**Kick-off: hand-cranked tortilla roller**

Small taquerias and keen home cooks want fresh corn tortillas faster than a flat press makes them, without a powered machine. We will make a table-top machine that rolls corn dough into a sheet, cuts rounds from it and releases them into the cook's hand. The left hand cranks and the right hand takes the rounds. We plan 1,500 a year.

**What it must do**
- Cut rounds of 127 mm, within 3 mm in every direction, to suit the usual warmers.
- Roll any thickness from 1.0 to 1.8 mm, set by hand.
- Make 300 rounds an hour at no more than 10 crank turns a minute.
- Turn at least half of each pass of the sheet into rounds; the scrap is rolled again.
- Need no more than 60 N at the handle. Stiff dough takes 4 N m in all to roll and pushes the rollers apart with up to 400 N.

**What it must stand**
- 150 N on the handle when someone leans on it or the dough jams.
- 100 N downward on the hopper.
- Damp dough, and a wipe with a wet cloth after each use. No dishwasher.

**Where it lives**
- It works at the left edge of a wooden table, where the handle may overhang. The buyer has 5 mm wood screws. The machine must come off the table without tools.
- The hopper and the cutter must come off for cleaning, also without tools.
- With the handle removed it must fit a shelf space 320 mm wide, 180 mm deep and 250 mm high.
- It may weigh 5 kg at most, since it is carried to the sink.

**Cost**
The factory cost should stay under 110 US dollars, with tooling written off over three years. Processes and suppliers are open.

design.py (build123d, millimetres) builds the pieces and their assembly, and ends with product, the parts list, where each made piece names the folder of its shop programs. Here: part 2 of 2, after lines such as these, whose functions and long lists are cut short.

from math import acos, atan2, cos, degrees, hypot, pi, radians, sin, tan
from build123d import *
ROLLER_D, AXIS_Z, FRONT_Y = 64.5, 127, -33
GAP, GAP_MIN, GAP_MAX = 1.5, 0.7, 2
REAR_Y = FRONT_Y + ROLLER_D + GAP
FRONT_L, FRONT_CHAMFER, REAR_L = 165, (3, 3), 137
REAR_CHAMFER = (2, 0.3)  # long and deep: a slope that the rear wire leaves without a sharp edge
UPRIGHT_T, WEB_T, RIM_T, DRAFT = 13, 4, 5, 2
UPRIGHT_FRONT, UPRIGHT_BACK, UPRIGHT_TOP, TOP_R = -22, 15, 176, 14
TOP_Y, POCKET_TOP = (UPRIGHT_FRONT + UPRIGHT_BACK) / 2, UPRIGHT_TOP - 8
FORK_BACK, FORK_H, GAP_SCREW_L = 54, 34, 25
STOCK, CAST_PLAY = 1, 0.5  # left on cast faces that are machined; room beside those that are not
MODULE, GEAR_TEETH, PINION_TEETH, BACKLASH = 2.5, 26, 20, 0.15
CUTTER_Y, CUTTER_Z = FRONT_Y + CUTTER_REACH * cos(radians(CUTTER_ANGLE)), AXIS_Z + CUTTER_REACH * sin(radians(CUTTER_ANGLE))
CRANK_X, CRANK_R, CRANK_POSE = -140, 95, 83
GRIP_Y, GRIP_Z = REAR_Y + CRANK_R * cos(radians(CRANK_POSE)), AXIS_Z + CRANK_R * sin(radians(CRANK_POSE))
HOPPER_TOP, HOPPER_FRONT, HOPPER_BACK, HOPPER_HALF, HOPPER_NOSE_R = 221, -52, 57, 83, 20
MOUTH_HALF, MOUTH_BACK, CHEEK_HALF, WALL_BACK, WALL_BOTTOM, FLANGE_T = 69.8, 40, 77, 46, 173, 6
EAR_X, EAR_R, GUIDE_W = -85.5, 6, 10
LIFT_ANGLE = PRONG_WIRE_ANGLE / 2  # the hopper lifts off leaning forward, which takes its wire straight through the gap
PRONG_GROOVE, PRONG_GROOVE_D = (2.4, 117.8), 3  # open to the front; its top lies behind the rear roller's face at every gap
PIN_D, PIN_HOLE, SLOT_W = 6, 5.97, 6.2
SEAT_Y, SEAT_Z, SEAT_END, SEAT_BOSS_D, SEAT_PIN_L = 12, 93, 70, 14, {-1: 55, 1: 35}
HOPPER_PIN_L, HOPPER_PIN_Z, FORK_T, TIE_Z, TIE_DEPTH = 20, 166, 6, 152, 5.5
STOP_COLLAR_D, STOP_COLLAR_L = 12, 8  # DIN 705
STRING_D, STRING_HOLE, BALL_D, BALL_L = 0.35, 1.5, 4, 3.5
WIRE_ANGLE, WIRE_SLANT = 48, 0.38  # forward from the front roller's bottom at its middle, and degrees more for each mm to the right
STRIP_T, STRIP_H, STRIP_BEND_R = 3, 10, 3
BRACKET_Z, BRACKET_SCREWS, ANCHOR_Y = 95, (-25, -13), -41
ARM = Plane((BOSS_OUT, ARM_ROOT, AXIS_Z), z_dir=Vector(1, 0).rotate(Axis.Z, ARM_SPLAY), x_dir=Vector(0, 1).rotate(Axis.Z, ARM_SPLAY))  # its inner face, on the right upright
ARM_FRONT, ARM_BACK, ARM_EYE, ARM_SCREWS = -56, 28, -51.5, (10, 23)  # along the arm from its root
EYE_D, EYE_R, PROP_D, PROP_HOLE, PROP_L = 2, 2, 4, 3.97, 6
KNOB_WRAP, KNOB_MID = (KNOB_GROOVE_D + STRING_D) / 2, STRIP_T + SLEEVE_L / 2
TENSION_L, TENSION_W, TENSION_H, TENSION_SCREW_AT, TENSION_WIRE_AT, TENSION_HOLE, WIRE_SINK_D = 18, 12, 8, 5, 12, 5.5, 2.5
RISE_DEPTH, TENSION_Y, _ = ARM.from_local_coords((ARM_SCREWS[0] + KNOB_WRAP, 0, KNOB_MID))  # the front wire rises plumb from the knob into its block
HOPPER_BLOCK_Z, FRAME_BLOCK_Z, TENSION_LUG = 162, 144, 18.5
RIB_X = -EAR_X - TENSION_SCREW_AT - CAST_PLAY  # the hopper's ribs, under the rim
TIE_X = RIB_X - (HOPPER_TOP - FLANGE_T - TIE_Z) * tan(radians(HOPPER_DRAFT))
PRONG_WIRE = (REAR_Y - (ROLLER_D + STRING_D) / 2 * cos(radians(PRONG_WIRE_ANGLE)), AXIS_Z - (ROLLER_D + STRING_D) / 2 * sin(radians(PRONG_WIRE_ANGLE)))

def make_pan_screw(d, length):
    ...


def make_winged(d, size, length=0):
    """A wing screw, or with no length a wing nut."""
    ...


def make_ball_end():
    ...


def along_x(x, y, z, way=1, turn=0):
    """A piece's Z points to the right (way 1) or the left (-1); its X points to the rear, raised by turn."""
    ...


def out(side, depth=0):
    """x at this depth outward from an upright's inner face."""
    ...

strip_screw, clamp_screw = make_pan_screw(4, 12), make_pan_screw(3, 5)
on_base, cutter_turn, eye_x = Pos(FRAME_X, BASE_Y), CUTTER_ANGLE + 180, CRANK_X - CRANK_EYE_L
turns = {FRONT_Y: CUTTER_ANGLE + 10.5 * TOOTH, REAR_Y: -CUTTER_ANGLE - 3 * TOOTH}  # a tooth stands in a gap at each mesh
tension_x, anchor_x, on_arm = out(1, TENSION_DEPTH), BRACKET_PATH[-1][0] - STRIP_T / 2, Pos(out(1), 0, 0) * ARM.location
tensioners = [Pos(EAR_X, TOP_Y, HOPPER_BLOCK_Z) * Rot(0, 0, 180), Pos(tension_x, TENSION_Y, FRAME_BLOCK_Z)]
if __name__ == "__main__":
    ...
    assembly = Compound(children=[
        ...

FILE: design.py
        *[place * along_x(TENSION_L - TENSION_SCREW_AT + STRING_D, 0, TENSION_H / 2) * clamp_screw for place in tensioners],  # Clamp screw
        along_x(TIE_X + STRING_D, TOP_Y, TIE_Z) * clamp_screw,  # Clamp screw
        Pos(EAR_X, TOP_Y, HOPPER_TOP) * make_pan_screw(5, 60),  # Hopper tension screw
        Pos(tension_x, TENSION_Y, UPRIGHT_TOP + 6.5) * make_pan_screw(5, 40),  # Front tension screw
        Pos(tension_x, TENSION_Y, UPRIGHT_TOP) * Rot(0, 0, -60) * make_winged(5, 5),  # Tension wing nut
        along_x(anchor_x, ANCHOR_Y, BRACKET_Z, -1) * make_ball_end(),  # Ball end
    ])

    def made(name, material, finish):
        return {name: {"folder": name.lower().replace(" ", "_"), "material": material, "finish": finish}}

    pieces = {}
    for material, finish, names in [
        ("aluminium A356", "polished aluminium", ["Base", "Left upright", "Right upright", "Hopper", "Cutter"]),
        ("aluminium A356", "aluminium", ["Mounting plate", "Crank"]),
        ("aluminium 6061-T6", "aluminium", ["Front roller", "Rear roller", "Left plug", "Right plug", "Rear plug", "Bearing block", "Tension block", "Roller gear", "Pinion"]),
        ("steel C45", "blackened steel", ["Front shaft", "Drive shaft"]),  # outside the dough, and oiled with their bushes
        ("stainless steel 303", "stainless steel", ["Cutter shaft", "Spindle", "Guide knob"]),
        ("stainless spring steel 301", "stainless steel", ["Left retainer", "Right retainer"]),
        ("mild steel S235", "zinc steel", ["Wire bracket", "Wire arm"]),
        ("mahogany", "mahogany", ["Grip"]),
    ]:
        for name in names:
            pieces |= made(name, material, finish)
    for name, bought in {"Stud": "ISO4017 M10x25", "Mounting nut": "DIN315 M10", "Foot screw": "ISO4762 M6x20", "Locknut": "DIN315 M6",
                         "Mounting washer": "ISO7089 M10", "Left seat pin": "ISO2338 6x55", "Right seat pin": "ISO2338 6x35", "Arm pin": "ISO2338 4x6", "Collar screw": "ISO4026 M4x5",
                         "Grip washer": "ISO7089 M6", "Grip screw": "ISO4017 M6x12", "Retainer screw": "ISO7045 M5x12", "Hopper pin": "ISO2338 6x20",
                         "Strip screw": "ISO7045 M4x12", "Knob screw": "ISO7045 M4x16", "Clamp screw": "ISO7045 M3x5", "Hopper tension screw": "ISO7045 M5x60",
                         "Front tension screw": "ISO7045 M5x40", "Tension wing nut": "DIN315 M5"}.items():
        pieces[name] = {"bought": bought}
    pieces |= {
        "Bush": {"bought": "wrapped flanged bush 14 x 16 x 17", "material": "phosphor bronze", "finish": "bronze"},
        "Gap screw": {"bought": "wing screw M6 x 25, American form", "material": "steel", "finish": "zinc steel", "threads": [{"male": True, "d": 6, "pitch": 1, "from": [0, 0, 0], "to": [0, 0, -GAP_SCREW_L]}]},
        "Gear pin": {"bought": "spring pin ISO 8752 3 x 22", "material": "spring steel", "finish": "steel"},
        "Pinion pin": {"bought": "spring pin ISO 8752 2 x 12", "material": "spring steel", "finish": "steel"},
        "Foot pin": {"bought": "spring pin ISO 8752 4 x 20", "material": "spring steel", "finish": "steel"},
        "Crank washer": {"bought": "shim ring DIN 988 12 x 18 x 2", "material": "steel", "finish": "steel"},
        "Stop collar": {"bought": "shaft collar DIN 705 A 6 x 12 x 8", "material": "steel", "finish": "zinc steel",
                        "threads": [{"male": False, "d": 4, "pitch": 0.7, "from": [STOP_COLLAR_D / 2, 0, STOP_COLLAR_L / 2], "to": [PIN_D / 2, 0, STOP_COLLAR_L / 2]}]},
        "Knob sleeve": {"bought": "spacer sleeve 4.2 x 6 x 4", "material": "brass", "finish": "brass"},
        "Retainer washer": {"bought": "wide washer DIN 9021 M5", "material": "steel", "finish": "zinc steel"},
        "Ball end": {"bought": "loose brass ball end for guitar strings", "material": "brass", "finish": "brass"},  # fast on the front wire, whose pull holds it
    }
    for name in ("Left retainer", "Right retainer"):
        pieces[name]["flexible"] = True
    X, Y, Z, LEFT, FRONT, DOWN = [1, 0, 0], [0, 1, 0], [0, 0, 1], [-1, 0, 0], [0, -1, 0], [0, 0, -1]
    LIFT, OFF_ARM = list(Vector(Z).rotate(Axis.X, LIFT_ANGLE)), list(ARM.z_dir)

    def put(names, way=None, travel=0):
        return {"put": names.split(", ")} | ({"from": way, "travel": travel} if way else {})

    def group(name, *steps):
        return {"group": name, "steps": list(steps)}

    def joint(name, kind, on, at, axis, **more):
        return {"name": name, "type": kind, "on": on, "moves": name, "at": at, "axis": axis} | more

    def on_roller(x):
        """The front wire's place and direction on its slant across the roller."""
        r, a, slant = (ROLLER_D + STRING_D) / 2, radians(WIRE_ANGLE + WIRE_SLANT * x), radians(WIRE_SLANT)
        return ["frame", [x, FRONT_Y - r * sin(a), AXIS_Z - r * cos(a)], [1, -r * slant * cos(a), r * slant * sin(a)]]

    def taut(*corners):
        """Straight runs between corners (body, x, y, z)."""
        for (first, *start), (second, *end) in zip(corners, corners[1:]):
            way = (Vector(end) - Vector(start)).normalized()
            yield from ([first, list(Vector(start) + way * 0.3), list(way)], [second, list(Vector(end) - way * 0.3), list(way)])

    def clamped(body, place):
        """Up through a tension block, over its end and round under the clamp screw's head."""
        hole, end, top = TENSION_WIRE_AT - TENSION_SCREW_AT, TENSION_L - TENSION_SCREW_AT + STRING_D / 2, TENSION_H + STRING_D / 2
        return [(body, *(place * Pos(corner)).position) for corner in ((hole, 0, 0), (hole, 0, top), (end, 0, top), (end, 2, TENSION_H / 2), (end, 0, 2), (end, -2, TENSION_H / 2))]

    def arm_point(*at):
        return list((on_arm * Pos(at)).position)

    def round_guide(at, first, second, r):
        """A quarter turn of the front wire about a point of the arm, from the direction first to the direction second."""
        return [["frame", list(Vector(arm_point(*at)) + r * (first * sin(a) - second * cos(a))), list(first * cos(a) + second * sin(a))] for a in (0, pi / 4, pi / 2)]

    prong_x, groove_top = RIB_X - 1.5, (PRONG_GROOVE[0], PRONG_GROOVE[1] + (PRONG_GROOVE_D - STRING_D) / 2)
    tie_x, tie_r = TIE_X + STRING_D / 2, (3 + STRING_D) / 2
    product = {
        "name": "Hand-cranked tortilla roller", "yearly": 1500, "pieces": pieces,
        "bodies": {
            "frame": ["Base-1"],
            "gap": ["Bearing block-1", "Bearing block-2", "Bush-3", "Bush-4"],  # each block follows its own screw, and both are set alike
            # Turned backward against the held rollers, the crank unscrews for storage
            "crank": ["Drive shaft-1", "Rear roller-1", "Rear plug-1", "Rear plug-2", "Roller gear-2", "Gear pin-2", "Crank washer-1", "Crank-1", "Spindle-1", "Grip washer-1", "Grip screw-1"],
            "grip": ["Grip-1"],
            "front roller": ["Front shaft-1", "Front roller-1", "Left plug-1", "Right plug-1", "Roller gear-1", "Gear pin-1"],
            "cutter": ["Cutter shaft-1", "Cutter-1", "Pinion-1", "Pinion pin-1"],
            "hopper": ["Hopper-1", "Hopper pin-1", "Clamp screw-3"], "knob": ["Guide knob-1"],
            "left gap screw": ["Gap screw-1"], "right gap screw": ["Gap screw-2"], "left locknut": ["Locknut-1"], "right locknut": ["Locknut-2"],
            "hopper tensioner": ["Hopper tension screw-1"], "hopper block": ["Tension block-1", "Clamp screw-1"],
            "front tensioner": ["Front tension screw-1", "Tension wing nut-1"], "front block": ["Tension block-2", "Clamp screw-2"]},
        "joins": [[a + "-1" if a[-1].isalpha() else a, b + "-1" if b[-1].isalpha() else b, "press"] for a, b in [
            ("Bush-1", "Left upright"), ("Bush-2", "Right upright"), ("Bush-3", "Bearing block-1"), ("Bush-4", "Bearing block-2"),
            ("Left plug", "Front roller"), ("Right plug", "Front roller"), ("Left plug", "Front shaft"), ("Right plug", "Front shaft"),
            ("Rear plug-1", "Rear roller"), ("Rear plug-2", "Rear roller"), ("Rear plug-1", "Drive shaft"), ("Rear plug-2", "Drive shaft"),
            ("Gear pin-1", "Roller gear-1"), ("Gear pin-1", "Front shaft"), ("Gear pin-2", "Roller gear-2"), ("Gear pin-2", "Drive shaft"),
            ("Pinion pin", "Pinion"), ("Pinion pin", "Cutter shaft"), ("Hopper pin", "Hopper"), ("Spindle", "Crank"),
            ("Left seat pin", "Left upright"), ("Right seat pin", "Right upright"), ("Arm pin", "Wire arm"),
            *[(f"Foot pin-{k}", other) for k in range(1, 5) for other in ("Base", "Left upright" if k < 3 else "Right upright")]]] + [
            ["Cutter-1", "Cutter shaft-1", "overmould"],
            ["Tension wing nut-1", "Front tension screw-1", "glue"], ["Grip screw-1", "Spindle-1", "glue"]],  # thread locker
        "joints": [
            joint("gap", "slide", "frame", [0, REAR_Y, AXIS_Z], Y, range=[GAP_MIN - GAP, GAP_MAX - GAP], holds_by="load",
                  after={f"{hand} gap screw": 360 * (GAP_MAX - GAP) for hand in ("left", "right")}),
            joint("crank", "hinge", "gap", [CRANK_X, REAR_Y, AXIS_Z], X),
            joint("grip", "hinge", "crank", [eye_x, GRIP_Y, GRIP_Z], X),
            joint("front roller", "hinge", "frame", [0, FRONT_Y, AXIS_Z], X),
            joint("cutter", "hinge", "frame", [0, CUTTER_Y, CUTTER_Z], X),  # its axis floats on the hooks, whose lips are pressed 3 down to free it
            joint("hopper", "slide", "frame", [0, SEAT_Y, SEAT_Z], LIFT, range=[0, 80], lifts_off=True, comes_out=True),
            joint("knob", "hinge", "frame", arm_point(ARM_SCREWS[0], 0, KNOB_MID), OFF_ARM),
            *[joint(f"{hand} gap screw", "screw", "frame", [out(s, UPRIGHT_T / 2), FORK_BACK, AXIS_Z], Y, pitch=1, range=[360 * (GAP_MIN - GAP), 360 * 20], comes_out=True,
                    after={f"{hand} locknut": 360, "gap": GAP_MIN - GAP}, holds_by=[f"Locknut-{k}", f"{hand.title()} upright-1"]) for k, hand, s in ((1, "left", -1), (2, "right", 1))],
            *[joint(f"{hand} locknut", "screw", f"{hand} gap screw", [out(s, UPRIGHT_T / 2), FORK_BACK, AXIS_Z], Y, pitch=1, range=[0, 360 * 3]) for hand, s in (("left", -1), ("right", 1))],
            # The wires' pull seats the tension screws; below its range each block runs off its screw
            joint("hopper tensioner", "hinge", "hopper", [EAR_X, TOP_Y, HOPPER_TOP], DOWN, lifts_off=True, holds_by=["Tension block-1", "Hopper tension screw-1"]),
            joint("hopper block", "slide", "hopper", [EAR_X, TOP_Y, HOPPER_BLOCK_Z], Z, range=[0, HOPPER_TOP - FLANGE_T - HOPPER_BLOCK_Z - TENSION_H - CAST_PLAY]),
            joint("front tensioner", "hinge", "frame", [tension_x, TENSION_Y, UPRIGHT_TOP], DOWN, lifts_off=True, holds_by=["Tension block-2", "Front tension screw-1"]),
            joint("front block", "slide", "frame", [tension_x, TENSION_Y, FRAME_BLOCK_Z], Z, range=[0, POCKET_TOP - FRAME_BLOCK_Z - TENSION_H - 1])],
        "couples": [
            {"follows": "front roller", "drive": "crank", "ratio": -1, "between": ["Roller gear-1", "Roller gear-2"]},
            {"follows": "cutter", "drive": "front roller", "ratio": -GEAR_TEETH / PINION_TEETH, "between": ["Pinion-1", "Roller gear-1"]},
            {"follows": "hopper block", "drive": "hopper tensioner", "ratio": 0.8 / 360, "between": ["Tension block-1", "Hopper tension screw-1"]},
            {"follows": "front block", "drive": "front tensioner", "ratio": 0.8 / 360, "between": ["Tension block-2", "Front tension screw-1"]}],
        "cables": [
            {"d": STRING_D, "finish": "stainless steel", "through": [  # from the ball end across the front roller, through the arm and round the knob
                *taut(*[("frame", anchor_x + x, ANCHOR_Y, BRACKET_Z) for x in (-BALL_L, STRIP_T)]), *[on_roller(x) for x in range(-78, 79, 26)],
                *round_guide((ARM_EYE + EYE_D / 2 + EYE_R, 0, STRIP_T - EYE_R), ARM.z_dir, ARM.x_dir, EYE_R + STRING_D / 2),
                *round_guide((ARM_SCREWS[0], 0, KNOB_MID), ARM.x_dir, ARM.y_dir, KNOB_WRAP), *taut(*clamped("front block", tensioners[1]))]},
            {"d": STRING_D, "finish": "stainless steel", "through": [  # from under a screw's head on the right cheek, through both grooves along the rear roller
                *[["hopper", [tie_x, TOP_Y + tie_r * cos(a), TIE_Z + tie_r * sin(a)], [0, sin(a), -cos(a)]] for a in map(radians, range(270, -1, -90))],
                *taut(("hopper", tie_x, TOP_Y + tie_r, TIE_Z - 1), ("hopper", prong_x, *groove_top), ("hopper", REAR_L / 2 - REAR_CHAMFER[0], *PRONG_WIRE),
                      ("hopper", REAR_CHAMFER[0] - REAR_L / 2, *PRONG_WIRE), ("hopper", -prong_x, *groove_top), *clamped("hopper block", tensioners[0]))]}],
        "order": [
            group("front roller", put("Front shaft-1"), put("Right plug-1", X, 50), put("Front roller-1", LEFT, 220), put("Left plug-1", LEFT, 70), put("Roller gear-1", LEFT, 45),
                  put("Gear pin-1", [0, cos(radians(turns[FRONT_Y])), sin(radians(turns[FRONT_Y]))], 50)),
            group("rear roller", put("Drive shaft-1"), put("Rear plug-2", X, 60), put("Rear roller-1", LEFT, 240), put("Rear plug-1", LEFT, 110), put("Roller gear-2", LEFT, 70),
                  put("Gear pin-2", [0, cos(radians(turns[REAR_Y])), sin(radians(turns[REAR_Y]))], 50)),
            group("rollers", put("@rear roller"), put("@front roller", FRONT, 20)),
            *[group(f"{hand} side", put(f"{hand} upright-1"), put(f"Bearing block-{k}", inward, 30), put(f"Bush-{k}, Bush-{k + 2}", inward, 30), put(f"{hand} seat pin-1", inward, 20),
                    put(f"{hand} retainer-1", inward, 20), put(f"Retainer washer-{k}", inward, 20), put(f"Retainer screw-{k}", inward, 20)) for k, hand, inward in ((1, "Left", X), (2, "Right", LEFT))],
            *[group(f"gap screw {k}", put(f"Gap screw-{k}"), put(f"Locknut-{k}", FRONT, 40)) for k in (1, 2)],
            group("winged screw", put("Front tension screw-1"), put("Tension wing nut-1", DOWN, 50)),
            group("arm", put("Wire arm-1"), put("Arm pin-1", OFF_ARM, 10)),
            group("cutter", put("Cutter shaft-1"), put("Cutter-1", X, 170),
                  put("Pinion-1", LEFT, 30), put("Pinion pin-1", [0, cos(radians(cutter_turn)), sin(radians(cutter_turn))], 40)),
            group("hopper", put("Hopper-1"), put("Hopper pin-1", X, 20), put("Tension block-1", LEFT, 20), put("Hopper tension screw-1", Z, 65), put("Clamp screw-1", LEFT, 10), put("Clamp screw-3", X, 10)),
            group("crank", put("Crank-1"), put("Spindle-1", LEFT, 20), put("Grip-1", LEFT, 110), put("Grip washer-1", LEFT, 10), put("Grip screw-1", LEFT, 20)),
            group("machine", put("Base-1"), put("@Left side", Z, 20), put("Foot pin-1, Foot pin-2, Foot screw-1, Foot screw-2", DOWN, 35), put("@rollers", X, 290),
                  put("@Right side", X, 50), put("Foot pin-3, Foot pin-4, Foot screw-3, Foot screw-4", DOWN, 35), put("@gap screw 1", Y, 50), put("@gap screw 2", Y, 50),
                  {"put": ["Stop collar-1"], "path": [[16, 0, 0], [0, 0, -20], [0, 90, 0]]}, put("Collar screw-1", Y, 60),
                  put("Wire bracket-1", FRONT, 80), put("Strip screw-1, Strip screw-2", LEFT, 20), put("@arm", OFF_ARM, 20),
                  put("Knob sleeve-1", OFF_ARM, 20), put("Guide knob-1", OFF_ARM, 20), put("Strip screw-3, Knob screw-1", OFF_ARM, 20),
                  put("Tension block-2", X, 25), put("@winged screw", Z, 50), put("Clamp screw-2", X, 10), {"put": ["Ball end-1"], "path": [[0, 0, -20], [0, -60, 0]]},
                  {"put": ["@cutter"], "path": [[0, 0, -6], [0, -70, -10]]}, put("@hopper", LIFT, 120), put("Crank washer-1", LEFT, 25), put("@crank", LEFT, 25)),
            put("Stud-1"), put("Mounting plate-1", Z, 40), put("@machine", Z, 40),
            *[{"put": [name], "path": [[0, 0, 18], [0, 100, 0]]} for name in ("Mounting washer-1", "Mounting nut-1")]],
        "stands": False, "mounted": ["Mounting plate-1"],  # the buyer screws it to the table
        "edge": [-1, 0, -CRANK_X],  # the crank overhangs the table
        "spec": {"grams": 4300, "work": [{"drive": "crank", "by": "arm", "out": "front roller", "travel": 360, "newtons": 4000}],
                 "loads": [{"joint": "crank", "newton_metres": 5}, {"on": "Rear roller-1", "newtons": 400, "way": Y}, {"on": "Front roller-1", "newtons": 400, "way": FRONT},
                           {"on": "Grip-1", "newtons": 150, "way": FRONT}, {"on": "Wire bracket-1", "newtons": 60, "way": X, "at": [anchor_x, ANCHOR_Y, BRACKET_Z]},
                           {"on": "Wire arm-1", "newtons": 60, "way": LEFT, "at": arm_point(ARM_EYE, 0, 0)}, {"on": "Hopper-1", "newtons": 100, "way": DOWN}]},
        "show": [{"move": {"crank": 720, "grip": -720}, "seconds": 6, "steady": True}],
    }
